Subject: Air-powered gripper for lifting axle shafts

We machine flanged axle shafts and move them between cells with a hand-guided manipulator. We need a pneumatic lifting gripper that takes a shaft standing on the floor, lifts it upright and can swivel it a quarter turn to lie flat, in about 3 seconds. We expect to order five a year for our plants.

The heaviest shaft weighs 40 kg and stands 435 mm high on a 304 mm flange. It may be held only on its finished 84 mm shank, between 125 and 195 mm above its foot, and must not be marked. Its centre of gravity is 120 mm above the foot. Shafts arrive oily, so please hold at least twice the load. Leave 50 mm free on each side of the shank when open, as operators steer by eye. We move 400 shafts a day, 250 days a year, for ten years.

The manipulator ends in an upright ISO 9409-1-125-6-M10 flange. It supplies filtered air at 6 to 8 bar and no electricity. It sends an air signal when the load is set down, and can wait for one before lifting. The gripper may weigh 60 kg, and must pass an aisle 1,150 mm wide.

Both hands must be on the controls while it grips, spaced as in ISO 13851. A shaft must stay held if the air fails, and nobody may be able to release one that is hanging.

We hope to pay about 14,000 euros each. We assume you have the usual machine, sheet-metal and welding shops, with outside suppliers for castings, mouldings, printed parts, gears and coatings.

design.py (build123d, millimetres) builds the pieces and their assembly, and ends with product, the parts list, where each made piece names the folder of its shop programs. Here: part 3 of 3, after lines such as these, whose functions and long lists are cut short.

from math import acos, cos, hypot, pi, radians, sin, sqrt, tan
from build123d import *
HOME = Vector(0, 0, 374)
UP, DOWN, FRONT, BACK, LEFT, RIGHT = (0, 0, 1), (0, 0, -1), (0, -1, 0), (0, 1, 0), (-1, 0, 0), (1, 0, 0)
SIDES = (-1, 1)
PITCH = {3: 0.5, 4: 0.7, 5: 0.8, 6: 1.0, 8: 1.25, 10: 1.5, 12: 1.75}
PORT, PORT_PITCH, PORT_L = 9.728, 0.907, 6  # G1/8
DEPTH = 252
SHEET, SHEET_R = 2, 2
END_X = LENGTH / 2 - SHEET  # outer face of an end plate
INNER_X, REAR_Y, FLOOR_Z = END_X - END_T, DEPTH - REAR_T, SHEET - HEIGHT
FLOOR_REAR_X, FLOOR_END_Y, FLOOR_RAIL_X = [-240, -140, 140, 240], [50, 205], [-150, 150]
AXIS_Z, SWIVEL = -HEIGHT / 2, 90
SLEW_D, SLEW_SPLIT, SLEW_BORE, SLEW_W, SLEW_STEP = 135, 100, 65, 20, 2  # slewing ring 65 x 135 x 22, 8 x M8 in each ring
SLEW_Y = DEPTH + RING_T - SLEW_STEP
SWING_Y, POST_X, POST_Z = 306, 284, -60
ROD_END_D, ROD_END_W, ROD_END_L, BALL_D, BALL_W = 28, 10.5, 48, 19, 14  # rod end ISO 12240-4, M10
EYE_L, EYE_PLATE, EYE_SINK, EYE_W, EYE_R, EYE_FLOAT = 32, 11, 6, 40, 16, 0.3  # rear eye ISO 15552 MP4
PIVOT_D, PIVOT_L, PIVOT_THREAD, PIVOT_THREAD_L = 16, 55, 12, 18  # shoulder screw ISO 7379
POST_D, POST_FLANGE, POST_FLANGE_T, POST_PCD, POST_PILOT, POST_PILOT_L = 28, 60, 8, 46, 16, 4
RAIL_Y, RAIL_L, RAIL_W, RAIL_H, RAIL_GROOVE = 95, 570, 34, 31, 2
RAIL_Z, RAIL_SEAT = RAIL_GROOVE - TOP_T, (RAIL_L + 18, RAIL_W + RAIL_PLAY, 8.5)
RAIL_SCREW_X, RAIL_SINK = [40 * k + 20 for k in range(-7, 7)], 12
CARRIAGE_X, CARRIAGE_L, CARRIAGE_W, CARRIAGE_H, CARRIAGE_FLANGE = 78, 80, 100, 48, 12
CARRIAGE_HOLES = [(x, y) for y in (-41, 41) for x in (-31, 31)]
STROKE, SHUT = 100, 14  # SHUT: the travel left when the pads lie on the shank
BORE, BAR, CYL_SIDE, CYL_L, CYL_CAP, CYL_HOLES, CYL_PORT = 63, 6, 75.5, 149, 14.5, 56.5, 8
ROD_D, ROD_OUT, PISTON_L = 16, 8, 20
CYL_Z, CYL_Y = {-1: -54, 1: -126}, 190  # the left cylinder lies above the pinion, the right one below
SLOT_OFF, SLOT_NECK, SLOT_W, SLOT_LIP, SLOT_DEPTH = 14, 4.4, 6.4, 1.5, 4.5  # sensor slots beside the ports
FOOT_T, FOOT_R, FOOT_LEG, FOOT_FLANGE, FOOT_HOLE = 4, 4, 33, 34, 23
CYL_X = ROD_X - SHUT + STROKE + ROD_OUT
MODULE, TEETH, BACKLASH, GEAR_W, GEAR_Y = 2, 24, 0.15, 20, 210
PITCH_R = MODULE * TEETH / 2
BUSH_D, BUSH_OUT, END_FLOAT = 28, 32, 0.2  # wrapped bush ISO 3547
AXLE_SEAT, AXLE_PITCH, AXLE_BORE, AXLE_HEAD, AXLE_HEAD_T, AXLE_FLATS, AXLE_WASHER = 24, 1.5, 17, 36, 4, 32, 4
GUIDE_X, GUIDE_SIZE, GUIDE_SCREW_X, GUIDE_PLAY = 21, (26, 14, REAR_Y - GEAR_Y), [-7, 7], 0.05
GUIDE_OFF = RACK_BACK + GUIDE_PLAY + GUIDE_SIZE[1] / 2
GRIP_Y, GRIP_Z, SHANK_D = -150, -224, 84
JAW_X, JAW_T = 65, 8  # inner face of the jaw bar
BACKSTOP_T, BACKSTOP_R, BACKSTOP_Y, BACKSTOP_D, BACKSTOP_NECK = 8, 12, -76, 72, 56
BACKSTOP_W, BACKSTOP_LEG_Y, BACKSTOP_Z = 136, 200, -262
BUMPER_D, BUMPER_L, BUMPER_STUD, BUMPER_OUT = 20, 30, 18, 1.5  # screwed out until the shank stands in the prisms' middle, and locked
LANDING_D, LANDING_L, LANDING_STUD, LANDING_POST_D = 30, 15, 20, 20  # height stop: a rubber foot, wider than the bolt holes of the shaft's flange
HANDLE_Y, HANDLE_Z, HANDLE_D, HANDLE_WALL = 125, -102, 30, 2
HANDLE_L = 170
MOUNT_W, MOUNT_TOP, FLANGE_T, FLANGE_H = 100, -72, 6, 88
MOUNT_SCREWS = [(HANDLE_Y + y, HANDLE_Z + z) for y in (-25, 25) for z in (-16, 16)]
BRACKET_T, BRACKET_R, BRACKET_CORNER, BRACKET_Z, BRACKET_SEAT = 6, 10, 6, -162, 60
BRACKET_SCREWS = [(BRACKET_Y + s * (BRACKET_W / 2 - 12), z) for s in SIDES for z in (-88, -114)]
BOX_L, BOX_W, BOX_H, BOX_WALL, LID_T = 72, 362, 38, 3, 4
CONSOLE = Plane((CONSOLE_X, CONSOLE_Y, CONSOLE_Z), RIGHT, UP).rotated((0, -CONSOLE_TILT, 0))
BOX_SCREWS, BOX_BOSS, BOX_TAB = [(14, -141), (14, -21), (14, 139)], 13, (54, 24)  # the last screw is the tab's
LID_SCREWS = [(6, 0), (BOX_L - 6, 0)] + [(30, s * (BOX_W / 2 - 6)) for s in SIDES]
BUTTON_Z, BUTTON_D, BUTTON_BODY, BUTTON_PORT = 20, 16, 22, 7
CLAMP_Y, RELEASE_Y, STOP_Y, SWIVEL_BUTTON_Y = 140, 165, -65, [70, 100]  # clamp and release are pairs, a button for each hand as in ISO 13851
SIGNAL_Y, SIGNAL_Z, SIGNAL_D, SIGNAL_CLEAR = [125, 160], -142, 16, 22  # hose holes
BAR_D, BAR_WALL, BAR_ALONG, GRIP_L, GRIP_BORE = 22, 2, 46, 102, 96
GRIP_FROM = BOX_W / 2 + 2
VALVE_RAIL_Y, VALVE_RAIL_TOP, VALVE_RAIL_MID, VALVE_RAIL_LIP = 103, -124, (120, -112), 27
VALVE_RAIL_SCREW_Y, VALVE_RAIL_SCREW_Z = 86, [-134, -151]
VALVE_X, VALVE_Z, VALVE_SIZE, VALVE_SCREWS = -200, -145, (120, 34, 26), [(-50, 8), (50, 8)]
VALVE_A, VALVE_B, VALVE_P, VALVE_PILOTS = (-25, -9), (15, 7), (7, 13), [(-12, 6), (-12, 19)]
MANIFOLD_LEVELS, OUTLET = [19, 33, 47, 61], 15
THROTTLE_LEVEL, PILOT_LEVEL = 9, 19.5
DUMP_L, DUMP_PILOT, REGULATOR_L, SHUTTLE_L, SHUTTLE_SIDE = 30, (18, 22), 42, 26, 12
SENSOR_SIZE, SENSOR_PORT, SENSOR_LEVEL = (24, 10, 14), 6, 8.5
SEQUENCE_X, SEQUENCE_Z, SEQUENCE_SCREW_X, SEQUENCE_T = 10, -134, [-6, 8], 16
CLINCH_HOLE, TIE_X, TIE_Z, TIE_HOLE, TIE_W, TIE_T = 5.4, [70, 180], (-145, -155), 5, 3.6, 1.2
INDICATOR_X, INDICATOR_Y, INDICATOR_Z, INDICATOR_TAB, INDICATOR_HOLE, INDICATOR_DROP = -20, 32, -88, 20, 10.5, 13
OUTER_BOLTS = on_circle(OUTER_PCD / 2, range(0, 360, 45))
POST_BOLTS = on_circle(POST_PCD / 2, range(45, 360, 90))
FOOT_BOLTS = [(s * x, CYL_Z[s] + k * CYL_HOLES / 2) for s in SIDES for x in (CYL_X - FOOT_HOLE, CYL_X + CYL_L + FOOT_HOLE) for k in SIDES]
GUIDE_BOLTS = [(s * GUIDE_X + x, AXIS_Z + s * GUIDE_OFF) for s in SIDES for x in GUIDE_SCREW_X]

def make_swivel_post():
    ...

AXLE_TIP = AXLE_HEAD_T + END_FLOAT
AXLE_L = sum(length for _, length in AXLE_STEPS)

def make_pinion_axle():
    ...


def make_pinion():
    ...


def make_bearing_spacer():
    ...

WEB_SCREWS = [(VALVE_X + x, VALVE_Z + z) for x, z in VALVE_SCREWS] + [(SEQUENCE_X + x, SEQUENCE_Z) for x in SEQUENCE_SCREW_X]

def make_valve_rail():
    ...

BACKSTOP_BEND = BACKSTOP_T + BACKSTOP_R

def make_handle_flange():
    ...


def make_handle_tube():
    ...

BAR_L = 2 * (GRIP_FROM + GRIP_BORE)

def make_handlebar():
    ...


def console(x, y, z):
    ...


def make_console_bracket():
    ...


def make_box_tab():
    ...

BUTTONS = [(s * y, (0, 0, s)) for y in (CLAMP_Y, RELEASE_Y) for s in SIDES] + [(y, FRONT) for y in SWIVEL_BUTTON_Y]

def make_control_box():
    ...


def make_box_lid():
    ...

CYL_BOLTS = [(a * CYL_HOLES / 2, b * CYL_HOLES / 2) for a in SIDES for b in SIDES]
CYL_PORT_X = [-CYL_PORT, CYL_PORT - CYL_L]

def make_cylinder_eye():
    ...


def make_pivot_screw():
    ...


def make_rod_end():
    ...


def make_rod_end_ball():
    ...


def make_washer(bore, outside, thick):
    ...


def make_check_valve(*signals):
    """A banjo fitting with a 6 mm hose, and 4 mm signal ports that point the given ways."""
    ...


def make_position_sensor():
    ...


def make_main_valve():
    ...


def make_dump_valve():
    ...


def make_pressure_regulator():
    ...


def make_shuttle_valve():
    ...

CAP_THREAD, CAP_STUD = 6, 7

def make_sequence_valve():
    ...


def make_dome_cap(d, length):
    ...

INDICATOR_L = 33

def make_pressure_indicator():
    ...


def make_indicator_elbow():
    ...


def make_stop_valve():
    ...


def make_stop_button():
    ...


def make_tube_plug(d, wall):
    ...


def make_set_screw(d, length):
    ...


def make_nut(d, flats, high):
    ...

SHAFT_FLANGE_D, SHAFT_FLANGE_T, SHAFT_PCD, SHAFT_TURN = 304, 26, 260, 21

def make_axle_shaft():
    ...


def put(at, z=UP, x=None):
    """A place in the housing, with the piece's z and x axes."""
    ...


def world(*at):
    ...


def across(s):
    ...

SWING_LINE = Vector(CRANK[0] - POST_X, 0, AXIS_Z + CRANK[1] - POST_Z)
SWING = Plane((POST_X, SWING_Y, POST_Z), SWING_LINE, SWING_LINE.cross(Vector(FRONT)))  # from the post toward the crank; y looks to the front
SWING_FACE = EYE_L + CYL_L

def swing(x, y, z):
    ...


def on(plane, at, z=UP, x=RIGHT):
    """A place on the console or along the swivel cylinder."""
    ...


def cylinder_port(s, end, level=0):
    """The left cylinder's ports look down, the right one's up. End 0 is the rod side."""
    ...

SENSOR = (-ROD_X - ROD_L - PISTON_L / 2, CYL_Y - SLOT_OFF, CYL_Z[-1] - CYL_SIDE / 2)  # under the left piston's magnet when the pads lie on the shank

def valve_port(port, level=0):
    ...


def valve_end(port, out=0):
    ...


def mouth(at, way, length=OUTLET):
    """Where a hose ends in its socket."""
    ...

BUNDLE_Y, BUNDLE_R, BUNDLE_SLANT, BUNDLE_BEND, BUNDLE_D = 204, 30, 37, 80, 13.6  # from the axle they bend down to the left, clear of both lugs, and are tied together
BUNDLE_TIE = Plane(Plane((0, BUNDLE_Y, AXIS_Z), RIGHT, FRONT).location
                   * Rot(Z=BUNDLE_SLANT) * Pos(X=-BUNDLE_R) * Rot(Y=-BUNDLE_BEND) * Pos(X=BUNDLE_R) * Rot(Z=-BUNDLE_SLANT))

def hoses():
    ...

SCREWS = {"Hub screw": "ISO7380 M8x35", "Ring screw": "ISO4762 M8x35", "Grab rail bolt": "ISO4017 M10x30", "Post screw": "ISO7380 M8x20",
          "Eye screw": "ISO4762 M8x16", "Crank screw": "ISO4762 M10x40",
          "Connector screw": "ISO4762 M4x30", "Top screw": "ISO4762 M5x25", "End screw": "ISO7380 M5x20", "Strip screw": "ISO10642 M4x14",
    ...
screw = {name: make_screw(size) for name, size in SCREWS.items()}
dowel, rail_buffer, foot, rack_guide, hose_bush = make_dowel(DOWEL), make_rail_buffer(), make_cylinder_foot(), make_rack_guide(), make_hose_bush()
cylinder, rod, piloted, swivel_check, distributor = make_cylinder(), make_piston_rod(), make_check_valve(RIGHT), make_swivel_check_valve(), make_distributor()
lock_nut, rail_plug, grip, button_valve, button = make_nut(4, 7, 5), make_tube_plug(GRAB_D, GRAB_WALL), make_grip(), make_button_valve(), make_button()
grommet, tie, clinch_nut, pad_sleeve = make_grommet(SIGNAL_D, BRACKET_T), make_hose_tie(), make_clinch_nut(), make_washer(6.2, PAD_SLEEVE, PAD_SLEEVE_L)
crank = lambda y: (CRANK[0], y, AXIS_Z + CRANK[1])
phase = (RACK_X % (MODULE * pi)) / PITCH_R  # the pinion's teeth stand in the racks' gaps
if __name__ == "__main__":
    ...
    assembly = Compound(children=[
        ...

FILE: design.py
        *[put((x, REAR_Y - FOOT_T, z), FRONT) * screw["Foot screw"] for x, z in FOOT_BOLTS],  # Foot screw
        put((0, GEAR_Y, AXIS_Z), BACK) * make_pinion_axle(),  # Pinion axle-1
        put((0, DEPTH, AXIS_Z), BACK) * make_washer(25, 44, AXLE_WASHER),  # Axle washer-1
        put((0, DEPTH + AXLE_WASHER, AXIS_Z), BACK) * make_nut(AXLE_SEAT, 36, 12),  # Axle nut-1
        put((0, GEAR_Y, AXIS_Z), BACK, (-sin(phase), 0, cos(phase))) * make_pinion(),  # Pinion-1
        put((0, GEAR_Y, AXIS_Z), BACK) * make_washer(BUSH_D, BUSH_OUT + 0.04, GEAR_W),  # Pinion bush-1
        put((0, REAR_Y, AXIS_Z), FRONT) * make_bearing_spacer(),  # Bearing spacer-1
        *[put((0, GEAR_Y - AXLE_TIP + y, AXIS_Z), way) * hose_bush for y, way in ((0, BACK), (AXLE_L, FRONT))],  # Hose bush
        *[put((s * GUIDE_X, REAR_Y, AXIS_Z + s * GUIDE_OFF), FRONT) * rack_guide for s in SIDES],  # Rack guide
        *[put((x, GEAR_Y, z), FRONT) * screw["Guide screw"] for x, z in GUIDE_BOLTS],  # Guide screw

        put((POST_X, DEPTH, POST_Z), BACK) * make_swivel_post(),  # Swivel post-1
        *[put((POST_X + x, DEPTH + POST_FLANGE_T, POST_Z + z), BACK) * screw["Post screw"] for x, z in POST_BOLTS],  # Post screw
        put((POST_X, SWING_Y + EYE_W / 2 + EYE_FLOAT, POST_Z), BACK) * make_pivot_screw(),  # Pivot screw-1
        on(SWING, (0, 0, 0)) * make_cylinder_eye(),  # Cylinder eye-1
        *[on(SWING, (EYE_L - EYE_PLATE + EYE_SINK, y, z), LEFT, UP) * screw["Eye screw"] for y, z in CYL_BOLTS],  # Eye screw
        on(SWING, (SWING_FACE, 0, 0)) * cylinder,  # Cylinder-3
        *[on(SWING, (SWING_FACE + x, 0, -CYL_SIDE / 2), DOWN, BACK) * swivel_check for x in CYL_PORT_X],  # Swivel check valve
        on(SWING, (SWING_FACE + ROD_OUT, 0, 0)) * rod,  # Piston rod-3
        on(SWING, (SWING_FACE + ROD_OUT, 0, 0), RIGHT, UP) * make_nut(10, 16, 5),  # Rod nut-1
        on(SWING, (SWING_LINE.length, 0, 0), BACK, LEFT) * make_rod_end(),  # Rod end-1
        put(crank(SWING_Y), BACK) * make_rod_end_ball(),  # Rod end ball-1

        put((0, VALVE_RAIL_Y, 0)) * make_valve_rail(),  # Valve rail-1
        *[put((s * (INNER_X - SHEET), VALVE_RAIL_SCREW_Y, z), across(-s)) * screw["Valve rail screw"] for s in SIDES for z in VALVE_RAIL_SCREW_Z],  # Valve rail screw
        put((VALVE_X, VALVE_RAIL_Y, VALVE_Z), BACK) * make_main_valve(),  # Main valve-1
        *[put(valve_port(p), BACK) * screw["Valve screw"] for p in VALVE_SCREWS],  # Valve screw
        *[put(valve_port(p), BACK) * distributor for p in (VALVE_A, VALVE_B)],  # Distributor
        put(valve_end(VALVE_P), RIGHT) * make_dump_valve(),  # Dump valve-1
        put(valve_end(VALVE_P, DUMP_L), RIGHT) * make_pressure_regulator(),  # Pressure regulator-1
        put(valve_end(VALVE_PILOTS[1]), RIGHT) * make_shuttle_valve(),  # Shuttle valve-1
        put(SENSOR, DOWN) * make_position_sensor(),  # Position sensor-1
        put(Vector(SENSOR) + (0, 0, SLOT_DEPTH - 16), DOWN) * make_set_screw(3, 16),  # Sensor screw-1
        put(cylinder_port(-1, 0), DOWN, LEFT) * make_check_valve(RIGHT, FRONT),  # Sensor throttle-1
        *[put(cylinder_port(s, 1), (0, 0, s)) * piloted for s in SIDES],  # Clamp check valve
        put(cylinder_port(1, 0)) * piloted,  # Piloted check valve-1
        put((SEQUENCE_X, VALVE_RAIL_Y - SHEET, SEQUENCE_Z), FRONT) * make_sequence_valve(),  # Sequence valve-1
        put((SEQUENCE_X - 12, VALVE_RAIL_Y - SHEET - SEQUENCE_T / 2, SEQUENCE_Z), LEFT) * make_dome_cap(14, 20),  # Sequence valve knob-1
        *[put((SEQUENCE_X + x, VALVE_RAIL_Y - SHEET - SEQUENCE_T, SEQUENCE_Z), FRONT) * screw["Sequence valve screw"] for x in SEQUENCE_SCREW_X],  # Sequence valve screw
        *[put((x, VALVE_RAIL_Y - SHEET, z), FRONT) * lock_nut for x, z in WEB_SCREWS[:2]],  # Valve nut
        *[put((x, VALVE_RAIL_Y, z), BACK) * lock_nut for x, z in WEB_SCREWS[2:]],  # Valve nut
        *[put((x, VALVE_RAIL_SCREW_Y, FLOOR_Z + SHEET)) * clinch_nut for x in FLOOR_RAIL_X],  # Clinch nut
        *[put((x, VALVE_RAIL_Y, 0)) * tie for x in TIE_X],  # Hose tie
        on(BUNDLE_TIE, (0, 0, 0)) * make_washer(BUNDLE_D, BUNDLE_D + 2 * TIE_T, TIE_W),  # Bundle tie-1
        put((INDICATOR_X, INDICATOR_Y, INDICATOR_Z)) * make_pressure_indicator(),  # Pressure indicator-1
        put((INDICATOR_X, INDICATOR_Y, INDICATOR_Z + INDICATOR_L)) * make_dome_cap(12, 11),  # Indicator cap-1
        put((INDICATOR_X, INDICATOR_Y, INDICATOR_Z - SHEET), DOWN, LEFT) * make_indicator_elbow(),  # Indicator elbow-1

        put((-END_X - FLANGE_T, 0, 0), RIGHT) * make_handle_flange(),  # Handle flange-1
        put((-END_X - 1, HANDLE_Y, HANDLE_Z), LEFT) * make_handle_tube(),  # Handle tube-1
        put((-END_X - 1 - HANDLE_L, HANDLE_Y, HANDLE_Z), LEFT) * make_tube_plug(HANDLE_D, HANDLE_WALL),  # Handle plug-1
        *[put((s * INNER_X, y, z), across(-s)) * screw["Mount screw"] for s, mount in zip(SIDES, (MOUNT_SCREWS, BRACKET_SCREWS)) for y, z in mount],  # Mount screw
        put((0, 0, 0)) * make_console_bracket(),  # Console bracket-1
        *[put((END_X + BRACKET_T, y, SIGNAL_Z), LEFT) * grommet for y in SIGNAL_Y],  # Console grommet
        put(console(BAR_ALONG, -BAR_L / 2, -BRACKET_T - BAR_D / 2), BACK) * make_handlebar(),  # Handlebar-1

        on(CONSOLE, (0, BOX_SCREWS[-1][1], -BRACKET_T)) * make_box_tab(),  # Box tab-1
        put(console(BAR_ALONG, -GRIP_FROM, -BRACKET_T - BAR_D / 2), FRONT) * grip,  # Grip-1
        put(console(BAR_ALONG, GRIP_FROM, -BRACKET_T - BAR_D / 2), BACK) * grip,  # Grip-2
        on(CONSOLE, (0, 0, 0)) * make_control_box(),  # Control box-1
        *[on(CONSOLE, (x, y, -BRACKET_T), DOWN) * screw["Box screw"] for x, y in BOX_SCREWS],  # Box screw
        *[on(CONSOLE, (BOX_L - BOX_WALL, y, BUTTON_Z), RIGHT, inlet) * button_valve for y, inlet in BUTTONS],  # Button valve
        *[on(CONSOLE, (BOX_L, y, BUTTON_Z), RIGHT, UP) * button for y, _ in BUTTONS],  # Button
        on(CONSOLE, (BOX_L - BOX_WALL, STOP_Y, BUTTON_Z), RIGHT, FRONT) * make_stop_valve(),  # Stop valve-1
        on(CONSOLE, (BOX_L, STOP_Y, BUTTON_Z), RIGHT, UP) * make_stop_button(),  # Stop button-1
        on(CONSOLE, (0, 0, BOX_H)) * make_box_lid(),  # Box lid-1
        *[on(CONSOLE, (x, y, BOX_H + LID_T / 2)) * screw["Lid screw"] for x, y in LID_SCREWS],  # Lid screw

        put((0, GRIP_Y, SHAFT_FLANGE_T - HOME.Z), UP, (cos(radians(SHAFT_TURN)), sin(radians(SHAFT_TURN)), 0)) * make_axle_shaft(),  # Axle shaft-1
    ])

    def made(name, material, finish):
        return {name: {"folder": name.lower().replace(" ", "_"), "material": material, "finish": finish}}

    def bought(name, material, finish, grams, *threads):
        return {"bought": name, "material": material, "finish": finish, "grams": grams, "threads": list(threads)}

    def thread(male, d, at, way, length, pitch=None):
        return {"male": male, "d": d, "pitch": pitch or PITCH.get(d, PORT_PITCH), "from": list(at), "to": list(Vector(at) + Vector(way) * length)}

    def copies(name, *numbers):
        return [f"{name}-{n}" for n in numbers]

    def step(name, way, travel=60, *numbers):
        """One step of the order: the copies of one piece, or those with the given numbers."""
        return {"put": [name] if name[0] == "@" else copies(name, *(numbers or [1])), "from": list(way), "travel": travel}

    def first(name, n=1):
        return {"put": copies(name, n)}

    def span(count, start=1):
        return range(start, start + count)

    def carriage_parts(n):
        return copies("Carriage", n) + copies("Grease nipple", n) + copies("Carriage end cap", 2 * n - 1, 2 * n) + copies("Carriage wiper", 2 * n - 1, 2 * n)

    def jaw(n, side):
        single = ["Arm plate", "Boom", "Upright head", "Upright", "Upright cap", "Reach", "Reach cap", "Jaw bar", "Lug foot", "Rack", "Rack screw",
                  "Coupling bush", "Coupling washer", "Coupling screw", "Piston rod"]
        return (carriage_parts(n) + [f"{name}-{n}" for name in single] + [f"{side} lug-1"] + [c for name in ("Pad sleeve", "Pad washer", "Pad screw") for c in copies(name, *span(4, 4 * n - 3))]
                + [c for name in ("Pad", "Pad key", "Arm screw", "Lug screw") for c in copies(name, 2 * n - 1, 2 * n)])

    def jaw_groups(n, s, side):
        inward, outward = across(-s), across(s)
        return [
            {"group": f"arm {n}", "steps": [first("Boom", n), step("Arm plate", UP, 60, n), step("Upright head", FRONT, 60, n), step("Upright", DOWN, 20, n), step("Upright cap", DOWN, 20, n),
                                            step("Reach", FRONT, 60, n), step("Jaw bar", inward, 40, n), step("Reach cap", FRONT, 40, n),
                                            step("Pad key", inward, 20, 2 * n - 1, 2 * n), step("Pad", inward, 60, 2 * n - 1, 2 * n),
                                            *[step(name, inward, 70, *span(4, 4 * n - 3)) for name in ("Pad sleeve", "Pad washer", "Pad screw")]]},
            {"group": f"lug {n}", "steps": [first(f"{side} lug"), step("Lug foot", outward, 40, n), step("Coupling bush", outward, 30, n),
                                            step("Rack", inward, 30, n), step("Rack screw", outward, 30, n)]},
            {"group": f"cylinder {n}", "steps": [{"put": [f"Cylinder-{n}", f"Piston rod-{n}"]}, step("Cylinder foot", BACK, 40, 2 * n - 1, 2 * n),
                                                 step("Cylinder screw", inward, 30, 4 * n - 3, 4 * n - 2), step("Cylinder screw", outward, 30, 4 * n - 1, 4 * n),
                                                 *([step("Clamp check valve", UP, 20, 2), step("Piloted check valve", UP, 20)] if s > 0 else
                                                   [step("Position sensor", RIGHT), *[step(name, DOWN, 25) for name in ("Sensor screw", "Clamp check valve", "Sensor throttle")]])]}]

    S355, ALU, ZINC, YELLOW, BLACK = "structural steel S355", "aluminium 6061-T6", "zinc steel", "#d4c226 paint", "black paint"
    GUIDE, CYLINDER = "flanged roller carriage size 35 with end caps and wipers", "double-acting compact air cylinder ISO 21287, 63 x 100, magnetic piston, end buffers, 10 bar"
    SLEWING, SEQUENCE = "sealed four-point slewing bearing 65 x 135 x 22", "pneumatic sequence valve, 2 to 8 bar, 4 mm push-in"
    INDICATOR, BUTTON = "pneumatic pressure indicator G1/8, 10 bar", "3/2 air valve with flush push button, 16 mm mount, 4 mm push-in"
    STOP, ROD_END = "3/2 air valve, normally open, with latching mushroom stop button and multiple banjo, 4 mm push-in", "maintenance-free rod end ISO 12240-4, male M10"
    CHECK = "pilot-operated check valve with exhaust throttle and manual release G1/8"
    stud, cap_thread = thread(True, PORT, (0, 0, 0), DOWN, PORT_L), thread(False, CAP_THREAD, (0, 0, 0), UP, CAP_STUD + 1)
    force, peak = [round(bar / 10 * pi * BORE ** 2 / 4, -1) for bar in (BAR, 8)]
    travel = [-SHUT, STROKE - SHUT]
    welds = [("Arm plate", "Boom"), ("Boom", "Upright head"), ("Upright head", "Upright"), ("Upright", "Upright cap"), ("Upright", "Reach"), ("Reach", "Jaw bar"), ("Reach", "Reach cap")]
    product = {
        "name": "Pneumatic shaft lifting gripper",
        "yearly": 5,
        "pieces": {
            **made("Carrier plate", S355, YELLOW), **made("Hub", S355, YELLOW), **made("Grab rail", S355, ZINC), **made("Rail core", ALU, "aluminium"),
            **made("Crank boss", S355, YELLOW), **made("Centring ring", "steel C45", "blackened steel"), **made("Swivel post", "steel C45", "blackened steel"),
            **made("Ring", ALU, "aluminium"), **made("Rear plate", ALU, "aluminium"), **made("Top plate", ALU, "aluminium"),
            **made("End plate", ALU, "aluminium"), **made("Console end plate", ALU, "aluminium"),
            **made("Edge strip", ALU, "aluminium"), **made("Shell", "aluminium 5052-H32", "aluminium"), **made("Back stop", "aluminium 5052-H32", "aluminium"),
            **made("Landing post", ALU, "aluminium"),
            **made("Rail buffer", "acetal (POM)", "black plastic"), **made("Rack guide", "acetal (POM)", "black plastic"),
            **made("Cylinder foot", "mild steel S235", ZINC), **made("Valve rail", "aluminium 5052-H32", "aluminium"),
            **made("Pinion axle", "alloy steel 42CrMo4", "blackened steel"), **made("Pinion", "alloy steel 42CrMo4", "blackened steel"),
            **made("Bearing spacer", "steel C45", "blackened steel"), **made("Rack", "steel C45", "blackened steel"),
            **made("Coupling bush", "alloy steel 42CrMo4", "blackened steel"),
            **{name: entry for piece in ("Arm plate", "Boom", "Upright head", "Upright", "Upright cap", "Reach", "Reach cap", "Jaw bar", "Lug foot", "Left lug", "Right lug")
               for name, entry in made(piece, S355, ZINC).items()},
            **made("Pad", "TPU", "#1e8c55 plastic"),
            **made("Handle flange", "mild steel S235", ZINC), **made("Handle tube", "mild steel S235", ZINC),
            **made("Console bracket", S355, BLACK), **made("Handlebar", S355, BLACK), **made("Box tab", S355, BLACK),
            **made("Control box", "PA12", "#d2d2d2 plastic"), **made("Box lid", "PA12", "#e8e8e6 plastic"),
            "Slewing inner ring": bought(SLEWING, "steel", "steel", 780),
            "Slewing outer ring": bought(SLEWING, "steel", "steel", 1020, *[thread(False, 8, (x, y, 0), UP, SLEW_W) for x, y in OUTER_BOLTS]),
            "Rail": bought("roller guide rail size 35, 570 long", "steel", "#96948e steel", 3500),
            "Carriage": bought(GUIDE, "steel", "steel", 1600, *[thread(False, 10, (x, y, CARRIAGE_H), DOWN, CARRIAGE_FLANGE) for x, y in CARRIAGE_HOLES]),
            "Carriage end cap": bought(GUIDE, "acetal (POM)", "#14703c plastic", 40),
            "Carriage wiper": bought(GUIDE, "steel", "blackened steel", 20),
            "Grease nipple": bought(GUIDE, "steel", ZINC, 2),
            "Cylinder": bought(CYLINDER, "aluminium", "#b4b9c2 paint", 1150,
                               *[thread(False, 8, (x, y, z), way, 14) for x, way in ((0, LEFT), (-CYL_L, RIGHT)) for y, z in CYL_BOLTS],
                               *[thread(False, PORT, (x, 0, -CYL_SIDE / 2), UP, PORT_L + 2) for x in CYL_PORT_X]),
            "Piston rod": bought(CYLINDER, "steel", "chrome", 340, thread(False, 10, (0, 0, 0), LEFT, 20)),
            "Cylinder eye": bought("rear eye mounting ISO 15552 MP4 for bore 63, with plain bush", "aluminium", "aluminium", 220),
            "Pivot screw": bought("shoulder screw ISO 7379, 16 x 55, M12", "steel", "blackened steel", 137, thread(True, PIVOT_THREAD, (0, 0, -PIVOT_L), DOWN, PIVOT_THREAD_L)),
            "Rod end": bought(ROD_END, "steel", ZINC, 50, thread(True, 10, (ROD_END_L, 0, 0), LEFT, 29)), "Rod end ball": bought(ROD_END, "steel", "chrome", 17),
            "Pinion bush": bought("wrapped plain bush ISO 3547, steel-backed PTFE, 28 x 32 x 20", "steel", "steel", 28),
            "Main valve": bought("air-piloted 5/3 valve G1/8, spring-centred, exhausted in the middle, with silencers, 2 to 10 bar", "aluminium", "aluminium", 260,
                                 *[thread(False, PORT, (x, -z, VALVE_SIZE[2]), DOWN, PORT_L + 2) for x, z in (VALVE_A, VALVE_B)],
                                 *[thread(False, d, (VALVE_SIZE[0] / 2, -z, y), LEFT, depth) for (z, y), d, depth in ((VALVE_P, PORT, PORT_L + 2), (VALVE_PILOTS[1], 5, 6))]),
            "Dump valve": bought("in-line air-piloted 3/2 dump valve G1/8, normally closed, with silencer", "aluminium", "aluminium", 45, stud,
                                 thread(False, PORT, (0, 0, DUMP_L), DOWN, PORT_L + 2)),
            "Pressure regulator": bought("in-line air pressure regulator G1/8, preset to 6 bar, with 8 mm push-in swivel elbow", "aluminium", "aluminium", 30, stud),
            "Shuttle valve": bought("shuttle (OR) air valve M5, 4 mm push-in", "brass", "nickel", 12, thread(True, 5, (0, 0, 0), DOWN, 4)),
            "Distributor": bought("four-outlet banjo air distributor G1/8, 2 x 6 and 2 x 4 mm push-in", "brass", "black plastic", 45, stud),
            "Sensor throttle": bought(f"{CHECK}, 6 mm push-in, with pneumatic pressure-decay sensor", "brass", "black plastic", 45, stud),
            "Piloted check valve": bought(f"{CHECK}, 6 mm push-in", "brass", "black plastic", 35, stud),
            "Clamp check valve": bought("pilot-operated check valve with exhaust throttle G1/8, without manual release, 6 mm push-in", "brass", "black plastic", 35, stud),
            "Swivel check valve": bought(f"{CHECK}, twin 4 mm push-in", "brass", "black plastic", 40, stud),
            "Position sensor": bought("magnet-operated 3/2 air valve for a cylinder's T-slot, 4 mm push-in", "aluminium", "black plastic", 12,
                                      thread(False, 3, (0, 0, SENSOR_SIZE[2]), DOWN, SENSOR_SIZE[2] + SLOT_DEPTH - 0.2)),
            "Sensor screw": {"bought": "ISO4026 M3x16"},
            "Sequence valve": bought(SEQUENCE, "brass", "nickel", 70, thread(True, CAP_THREAD, (-12, 0, SEQUENCE_T / 2), LEFT, CAP_STUD)),
            "Sequence valve knob": bought(SEQUENCE, "acetal (POM)", "#2868a8 plastic", 4, cap_thread),
            "Pressure indicator": bought(INDICATOR, "brass", "nickel", 22, thread(True, PORT, (0, 0, 0), DOWN, PORT_L + SHEET),
                                         thread(True, CAP_THREAD, (0, 0, INDICATOR_L), UP, CAP_STUD)),
            "Indicator cap": bought(INDICATOR, "PC", "#2868a8 plastic", 2, cap_thread),
            "Indicator elbow": bought("female twin elbow fitting G1/8, 4 mm push-in", "brass", "black plastic", 14, thread(False, PORT, (0, 0, 0), UP, PORT_L + 1)),
            "Button valve": bought(BUTTON, "acetal (POM)", "black plastic", 30, thread(True, BUTTON_D, (0, 0, 0), UP, BOX_WALL + 4, 1)),
            "Button": bought(BUTTON, "acetal (POM)", "white plastic", 4, thread(False, BUTTON_D, (0, 0, 0), UP, 5, 1)),
            "Stop valve": bought(STOP, "acetal (POM)", "black plastic", 45, thread(True, BUTTON_D, (0, 0, 0), UP, BOX_WALL + 4, 1)),
            "Stop button": bought(STOP, "acetal (POM)", "red plastic", 10, thread(False, BUTTON_D, (0, 0, 0), UP, 5, 1)),
            "Hose connector": bought("four-way push-in air connector block, 1 x 8 and 3 x 4 mm", "aluminium", "black plastic", 60),
            "Grip": bought("flanged rubber grip for a 22 mm bar", "rubber", "black rubber", 60),
            "Grab rail plug": bought("ribbed plug for tube 25 x 3", "TPE", "#c4c6c8 plastic", 4),
            "Handle plug": bought("ribbed plug for tube 30 x 2", "TPE", "black plastic", 5),
            "Hose bush": bought("push-in nylon bush for a 17 mm hole, bore 14", "PA6", "black plastic", 1),
            "Bumper": bought("rubber bumper 20 x 30 with M6 x 18 stud", "steel", "black rubber", 21, thread(True, 6, (0, 0, 0), DOWN, BUMPER_STUD)),
            "Landing foot": bought("rubber bumper 30 x 15 with M8 x 20 stud", "steel", "black rubber", 30, thread(True, 8, (0, 0, 0), DOWN, LANDING_STUD)),
            "Grommet": bought("push-in rubber grommet 6 x 10 x 2", "rubber", "black rubber", 1),
            "Console grommet": bought("push-in rubber grommet 12 x 16 x 6", "rubber", "black rubber", 2),
            "Hub grommet": bought("rubber edge-protecting grommet for a 44 x 22 opening", "rubber", "black rubber", 3),
            "Hose tie": {**bought("cable tie 3.6 x 200", "PA6", "black plastic", 1), "flexible": True},
            "Bundle tie": {**bought("cable tie 3.6 x 140", "PA6", "black plastic", 1), "flexible": True},
            "Pad sleeve": bought("spacer sleeve 8 x 6.2 x 32", "steel", ZINC, 5), "Pad key": bought("parallel key DIN 6885 A, 10 x 8 x 28", "steel", "steel", 16),
            "Axle shaft": {**bought("flanged axle shaft, the workpiece", "steel", "#827e7b steel", 32000), "prop": True},
            "Ring dowel": {"bought": "ISO2338 6x20"}, "Top dowel": {"bought": "ISO2338 6x20"}, "Flange dowel": {"bought": "ISO2338 10x20"},
            "Valve nut": {"bought": "ISO10511 M4"}, "Clinch nut": {"bought": "CLINCH M4"}, "Axle nut": {"bought": "ISO4035 M24x1.5"},
            "Crank nut": {"bought": "ISO4032 M10"}, "Rod nut": {"bought": "ISO4035 M10"}, "Bumper nut": {"bought": "ISO4032 M6"},
            "Axle washer": {"bought": "ISO7089 M24"}, "Pad washer": {"bought": "ISO7089 M6"}, "Grab rail washer": {"bought": "ISO7089 M10", "finish": "blackened steel"},
            "Coupling washer": bought("heavy washer DIN 7349, 10.5 x 25 x 4", "steel", ZINC, 13),
            **{name: {"bought": size, "finish": ZINC} for name, size in SCREWS.items()}},
        "bodies": {
            "carrier": [*[f"{name}-1" for name in ("Carrier plate", "Centring ring", "Flange dowel", "Hub", "Slewing inner ring", "Crank boss", "Crank screw", "Crank nut",
                                                   "Rod end ball", "Grab rail", "Rail core", "Hub grommet", "Hose connector")], *copies("Hub screw", *span(8)),
                        *[c for name in ("Grab rail plug", "Grab rail washer", "Grab rail bolt", "Connector screw") for c in copies(name, 1, 2)]],
            "head": [*[f"{name}-1" for name in (
                "Slewing outer ring", "Ring", "Rear plate", "Top plate", "End plate", "Console end plate", "Edge strip", "Shell", "Grommet", "Back stop", "Bumper", "Bumper nut", "Landing post", "Landing screw", "Landing foot",
                "Rail", "Pinion axle", "Axle washer", "Axle nut", "Bearing spacer", "Swivel post", "Pivot screw", "Valve rail", "Main valve", "Dump valve", "Pressure regulator",
                "Shuttle valve", "Sequence valve", "Sequence valve knob", "Pressure indicator", "Indicator cap", "Indicator elbow", "Sensor throttle", "Position sensor",
                "Sensor screw", "Bundle tie", "Handle flange", "Handle tube", "Handle plug", "Console bracket", "Handlebar", "Box tab", "Control box", "Box lid", "Stop valve", "Stop button")],
                     *[c for name in ("Ring dowel", "Top dowel", "Rail buffer", "Cylinder", "Hose bush", "Rack guide", "Valve screw", "Distributor", "Sequence valve screw",
                                      "Grip", "Console grommet", "Clinch nut", "Hose tie") for c in copies(name, 1, 2)],
                     *[c for name, count in (("Ring screw", 8), ("Top screw", 8), ("End screw", 12), ("Strip screw", 7), ("Shell screw", 6), ("Floor screw", 10),
                                             ("Back stop screw", 4), ("Rail screw", len(RAIL_SCREW_X)), ("Buffer screw", 4), ("Cylinder foot", 4), ("Cylinder screw", 8), ("Foot screw", 8),
                                             ("Guide screw", 4), ("Post screw", 4), ("Valve rail screw", 4), ("Mount screw", 8), ("Button valve", 6), ("Button", 6), ("Lid screw", 4),
                                             ("Box screw", 3), ("Clamp check valve", 2), ("Piloted check valve", 1), ("Valve nut", 4))
                       for c in copies(name, *span(count))]],
            "barrel": ["Cylinder-3", "Cylinder eye-1", *copies("Eye screw", *span(4)), *copies("Swivel check valve", 1, 2)],
            "ram": ["Piston rod-3", "Rod nut-1", "Rod end-1"],
            "left jaw": jaw(1, "Left"),
            "right jaw": jaw(2, "Right"),
            "pinion": ["Pinion-1", "Pinion bush-1"],
            "work": ["Axle shaft-1"]},
        # Screws are 8.8, those in the carriages 10.9; all in metal and all plain nuts get medium thread locker.
        "joins": [
            ["Hub-1", "Carrier plate-1", "weld"], ["Handle tube-1", "Handle flange-1", "weld"], ["Handlebar-1", "Console bracket-1", "weld"],  # MAG fillets
            ["Crank boss-1", "Carrier plate-1", "weld"], ["Box tab-1", "Handlebar-1", "weld"], ["Lug foot-1", "Left lug-1", "weld"], ["Lug foot-2", "Right lug-1", "weld"],
            *[[f"{a}-{n}", f"{b}-{n}", "weld"] for n in (1, 2) for a, b in welds],
            *[[f"{a}-{n}", f"{b}-1", "press"] for n in (1, 2) for a, b in (("Ring dowel", "Rear plate"), ("Top dowel", "Rear plate"), ("Grip", "Handlebar"),
                                                                         ("Grab rail plug", "Grab rail"), ("Hose bush", "Pinion axle"))],
            ["Handle plug-1", "Handle tube-1", "press"], ["Grommet-1", "Shell-1", "snap"], ["Pinion bush-1", "Pinion-1", "press"],
            ["Centring ring-1", "Carrier plate-1", "press"], ["Flange dowel-1", "Carrier plate-1", "press"],
            *[[c, "Console bracket-1", "snap"] for c in copies("Console grommet", 1, 2)], ["Hub grommet-1", "Hub-1", "glue"],
            *[[f"{name}-{n}", "Valve rail-1", how] for n in (1, 2) for name, how in (("Clinch nut", "press"), ("Hose tie", "tie"))]],
        "joints": [
            {"name": "swivel", "type": "hinge", "on": "carrier", "moves": "head", "at": world(0, SLEW_Y + SLEW_W / 2, AXIS_Z), "axis": BACK, "range": [0, SWIVEL]},
            {"name": "barrel", "type": "hinge", "on": "head", "moves": "barrel", "at": world(*SWING.origin), "axis": BACK},
            {"name": "ram", "type": "slide", "on": "barrel", "moves": "ram", "at": world(*swing(SWING_FACE - CYL_CAP / 2, 0, 0)), "axis": list(SWING.x_dir), "range": [0, STROKE]},
            {"name": "left jaw", "type": "slide", "on": "head", "moves": "left jaw", "at": world(-CARRIAGE_X, RAIL_Y, RAIL_Z - RAIL_H / 2), "axis": LEFT, "range": travel},
            {"name": "pinion", "type": "hinge", "on": "head", "moves": "pinion", "at": world(0, GEAR_Y + GEAR_W / 2, AXIS_Z), "axis": FRONT},
            {"name": "right jaw", "type": "slide", "on": "head", "moves": "right jaw", "at": world(CARRIAGE_X, RAIL_Y, RAIL_Z - RAIL_H / 2), "axis": RIGHT, "range": travel},
            {"name": "work", "type": "slide", "on": "head", "moves": "work", "at": world(0, GRIP_Y, GRIP_Z), "axis": DOWN, "range": [0, 310], "loose": True}],
        "loops": [{"between": ["ram", "carrier"], "at": world(*crank(SWING_Y)), "axis": BACK}],
        "couples": [
            {"follows": "pinion", "drive": "left jaw", "ratio": 180 / pi / PITCH_R, "between": ["Pinion-1", "Rack-1"]},
            {"follows": "right jaw", "drive": "pinion", "ratio": pi * PITCH_R / 180, "between": ["Rack-2", "Pinion-1"]}],
        "stops": [
            *[{"joint": "swivel", "at": end, "between": ["Piston rod-3", "Cylinder-3"]} for end in (0, SWIVEL)],
            *[{"joint": joint, "at": end, "between": [f"Piston rod-{n}", f"Cylinder-{n}"]} for n, joint in ((1, "left jaw"), (2, "right jaw")) for end in travel]],
        # The jaws clamp with the regulator's 6 bar; opening gives 6% less. The swivel cylinder has the supply's 6 to 8 bar, and a lever of 38 at 0 degrees,
        # 72 at 50 and 58 at 90; it is rated at 90, where the load asks most. Each brake is the air that the piloted check valves trap
        "drives": [*[{"joint": joint, "by": [f"Cylinder-{n}", f"Piston rod-{n}"], "rated": force, "peak": force, "speed": 50, "brake": True}
                     for n, joint in ((1, "left jaw"), (2, "right jaw"))],
                   {"joint": "swivel", "by": ["Cylinder-3", "Piston rod-3"], "rated": 109, "peak": 145, "speed": 30, "brake": True}],
        # With friction 0.2 (oily) the prisms slip at 1060 N at 6 bar, 2.7 times the rated 40 kg, and at 970 N, 2.5 times, at the 5.5 bar that lifting needs.
        # That load lies 170 below the swivel axis: 67 N m at 90 degrees, where the swivel cylinder gives 109 N m at 6 bar.
        "tools": [{"on": "Jaw bar-1", "at": world(0, GRIP_Y, GRIP_Z), "payload_kg": 40}],
        # Supply: air only, 6 to 8 bar, 130 Nl/min, from the carrier's shut-off valve and filter to the hose connector. On 4 bar the jaws work, but nothing is lifted.
        # Blue 8: connector, hub, pinion axle, 6 bar regulator, dump valve, port P of the main valve.
        # Port A: distributor 1, clamping sides, and the pilots that open the rod sides' check valves. Port B: distributor 2, rod sides, and the clamping sides' pilots.
        # Black 4: control air to the stop button, and from it to the dump valve's pilot, the two clamp buttons in series and the two swivel buttons.
        # Clamp: both hands hold their buttons (shuttle valve, pilot 14). If one lets go, the main valve centres and all four check valves shut: the jaws stand.
        # Gripped: port A, through the decay sensor (rod side empty), the position sensor (jaws within 3 of the shank's size) and the sequence valve (5.5 bar, sealed).
        # It raises the indicator, holds pilot 14 through the shuttle valve, and goes by yellow 4 to the carrier. The carrier takes up a load only on this signal,
        # and keeps it until it is set down; the empty gripper can always be moved.
        # Red 4: load set down, both release buttons in series, pilot 12. That centres the main valve, the gripped signal falls, and the jaws open while both are held.
        # Swivel: each button feeds one side of the swivel cylinder and opens the other side's check valve; throttles set 30 degrees a second. Let go, the head stands.
        # Stop: the button latches, and vents the control air and port P. As on a loss of air or a burst hose, all six check valves shut, and the load stays held.
        "cables": hoses(),
        "order": [
            first("Carrier plate"), step("Hub", FRONT), step("Crank boss", FRONT, 30), step("Centring ring", BACK, 20), step("Flange dowel", BACK, 30), step("Hub grommet", UP, 30),
            {"put": ["Slewing inner ring-1", "Slewing outer ring-1"], "from": FRONT, "travel": 40}, step("Hub screw", FRONT, 40, *span(8)),
            step("Grab rail", BACK), step("Rail core", RIGHT, 200), step("Grab rail washer", FRONT, 70, 1, 2), step("Grab rail bolt", FRONT, 70, 1, 2),
            step("Grab rail plug", RIGHT, 30, 1), step("Grab rail plug", BACK, 30, 2), step("Hose connector", FRONT), step("Connector screw", FRONT, 50, 1, 2),
            {"group": "pinion", "steps": [first("Pinion"), step("Pinion bush", BACK, 30), step("Pinion axle", FRONT, 80), step("Bearing spacer", BACK, 50), step("Hose bush", FRONT, 20)]},
            {"group": "back", "steps": [first("Rear plate"), step("@pinion", FRONT), step("Axle washer", BACK), step("Axle nut", BACK), step("Hose bush", BACK, 20, 2),
                                        step("Ring dowel", BACK, 40, 1, 2), step("Ring", BACK), step("Swivel post", BACK, 20), step("Post screw", BACK, 70, *span(4))]},
            step("@back", FRONT), step("Ring screw", FRONT, 60, *span(8)),
            {"group": "rod end", "steps": [{"put": ["Rod end-1", "Rod end ball-1"]}, step("Rod nut", -SWING.x_dir, 40)]},
            {"group": "swivel cylinder", "steps": [{"put": ["Cylinder-3", "Piston rod-3"]}, step("Cylinder eye", -SWING.x_dir, 20), step("Eye screw", -SWING.x_dir, 50, *span(4)),
                                                   step("@rod end", SWING.x_dir, 30), step("Swivel check valve", -SWING.z_dir, 20, 1, 2)]},
            step("@swivel cylinder", -SWING.z_dir, 220), step("Pivot screw", BACK, 90), step("Crank screw", BACK),
            {"put": ["Crank nut-1"], "path": [[0, -11.5, 0], [0, 0, 140]]},
            step("Rack guide", FRONT, 60, 1, 2), step("Guide screw", FRONT, 60, *span(4)),
            *jaw_groups(1, -1, "Left"), *jaw_groups(2, 1, "Right"),
            step("@cylinder 1", FRONT), step("@cylinder 2", FRONT), step("Foot screw", FRONT, 120, *span(8)),
            {"group": "top", "steps": [first("Top plate"), step("Rail", DOWN), step("Rail screw", DOWN, 50, *span(len(RAIL_SCREW_X))),
                                       {"put": carriage_parts(1), "from": LEFT, "travel": 340}, {"put": carriage_parts(2), "from": RIGHT, "travel": 340},
                                       step("Rail buffer", DOWN, 40, 1, 2), step("Buffer screw", DOWN, 50, 1, 2), step("Buffer screw", UP, 50, 3, 4),
                                       step("@arm 1", DOWN), step("@arm 2", DOWN), step("Arm screw", DOWN, 50, *span(4)),
                                       step("@lug 1", BACK, 150), step("@lug 2", DOWN), step("Lug screw", DOWN, 60, *span(4))]},
            step("@top", FRONT, 260), step("Top dowel", UP, 40, 1, 2), step("Top screw", UP, 40, *span(8)),
            step("Coupling washer", RIGHT, 20, 1), step("Coupling screw", RIGHT, 420, 1), step("Coupling washer", LEFT, 20, 2), step("Coupling screw", LEFT, 420, 2),
            {"group": "left end", "steps": [first("Handle flange"), step("Handle tube", LEFT), step("Handle plug", LEFT, 30), step("End plate", RIGHT, 40, 1),
                                            step("Mount screw", RIGHT, 30, *span(4))]},
            {"group": "console", "steps": [first("Control box"),
                                           {"put": [*copies("Button valve", *span(6)), "Stop valve-1"], "path": [list(CONSOLE.x_dir * -8), list(CONSOLE.z_dir * 40)]},
                                           step("Button", CONSOLE.x_dir, 20, *span(6)), step("Stop button", CONSOLE.x_dir, 20),
                                           step("Box lid", CONSOLE.z_dir), step("Lid screw", CONSOLE.z_dir, 30, *span(4))]},
            {"group": "right end", "steps": [
                first("Console bracket"), step("Handlebar", -CONSOLE.z_dir), step("Box tab", CONSOLE.z_dir, 20), step("Console grommet", RIGHT, 12, 1, 2),
                step("Grip", FRONT, 130, 1), step("Grip", BACK, 130, 2), step("Console end plate", LEFT, 40), step("Mount screw", LEFT, 30, *span(4, 5))]},
            step("@left end", LEFT), step("End screw", LEFT, 30, *span(6)), step("@right end", RIGHT), step("End screw", RIGHT, 30, *span(6, 7)),
            step("@console", UP, 200), step("Box screw", -CONSOLE.z_dir, 30, 1, 2, 3),
            {"group": "main valve", "steps": [first("Main valve"), step("Shuttle valve", RIGHT, 20), step("Dump valve", RIGHT, 20), step("Pressure regulator", RIGHT, 20)]},
            {"group": "valves", "steps": [
                first("Valve rail"), step("Clinch nut", UP, 20, 1, 2), step("@main valve", BACK), step("Valve screw", BACK, 40, 1, 2), step("Valve nut", FRONT, 40, 1, 2),
                step("Distributor", BACK, 80, 1, 2),
                {"put": ["Sequence valve-1", "Sequence valve knob-1"], "from": FRONT, "travel": 40}, step("Sequence valve screw", FRONT, 30, 1, 2), step("Valve nut", BACK, 20, 3, 4),
                {"put": ["Pressure indicator-1", "Indicator cap-1"], "from": UP, "travel": 30}, step("Indicator elbow", DOWN, 20)]},
            step("@valves", DOWN, 130), step("Valve rail screw", RIGHT, 20, 1, 2), step("Valve rail screw", LEFT, 20, 3, 4),
            {"put": [*copies("Hose tie", 1, 2), "Bundle tie-1"], "in_place": "tied"},
            step("Shell", DOWN, 200), step("Grommet", DOWN, 20), step("Floor screw", DOWN, 20, *span(10)), step("Shell screw", FRONT, 20, 1, 2),
            step("Shell screw", LEFT, 20, 3, 4), step("Shell screw", RIGHT, 20, 5, 6), step("Edge strip", FRONT), step("Strip screw", FRONT, 20, *span(7)),
            {"group": "back stop", "steps": [first("Back stop"), step("Bumper", FRONT, 30), step("Bumper nut", BACK, 20),
                                             step("Landing post", DOWN, 40), step("Landing screw", UP, 40), step("Landing foot", DOWN, 40)]},
            step("@back stop", DOWN, 90), step("Back stop screw", DOWN, 30, *span(4)),
            step("Axle shaft", DOWN, 310)],
        "show": [
            {"move": {"left jaw": STROKE - SHUT}, "seconds": 1.7}, {"move": {"left jaw": 0}, "seconds": 1.7},
            {"move": {"swivel": SWIVEL}, "seconds": 3}, {"move": {"swivel": 0}, "seconds": 3}],
        "carries": [{"on": copies("Pad", *span(4)), "newtons": 400}],
        "stands": False, "mounted": ["Carrier plate-1"], "part_of": "hand-guided pneumatic manipulator",
        "spec": {"grams": 40000,
                 "flows": [{"of": "air", "bar": BAR, "bore": 3, "in": world(*mouth(cylinder_port(s, 1, THROTTLE_LEVEL), RIGHT, OUTLET - 3)),
                            "out": world(s * (CYL_X + CYL_L - CYL_CAP - 5), CYL_Y, CYL_Z[s])} for s in SIDES],
                 "loads": [*[{"in": c, "bar": 8} for c in copies("Cylinder", 1, 2, 3)],  # the jaws' too, should the regulator fail
                           *[{"on": f"Jaw bar-{n}", "newtons": peak, "way": across(s), "at": world(s * JAW_X, GRIP_Y, GRIP_Z)} for n, s in enumerate(SIDES, 1)],
                           *[{"on": c, "newtons": 400, "way": DOWN} for c in ("Handle tube-1", "Handlebar-1", "Grab rail-1")],
                           {"on": "Back stop-1", "newtons": 400, "way": UP, "at": world(0, BACKSTOP_Y + BACKSTOP_BEND, BACKSTOP_Z)},
                           {"joint": "swivel", "newton_metres": 270}],  # the load, and a hand's full force on a handle
                 "mates": [["Carrier plate-1", "PCD 125"]]}}
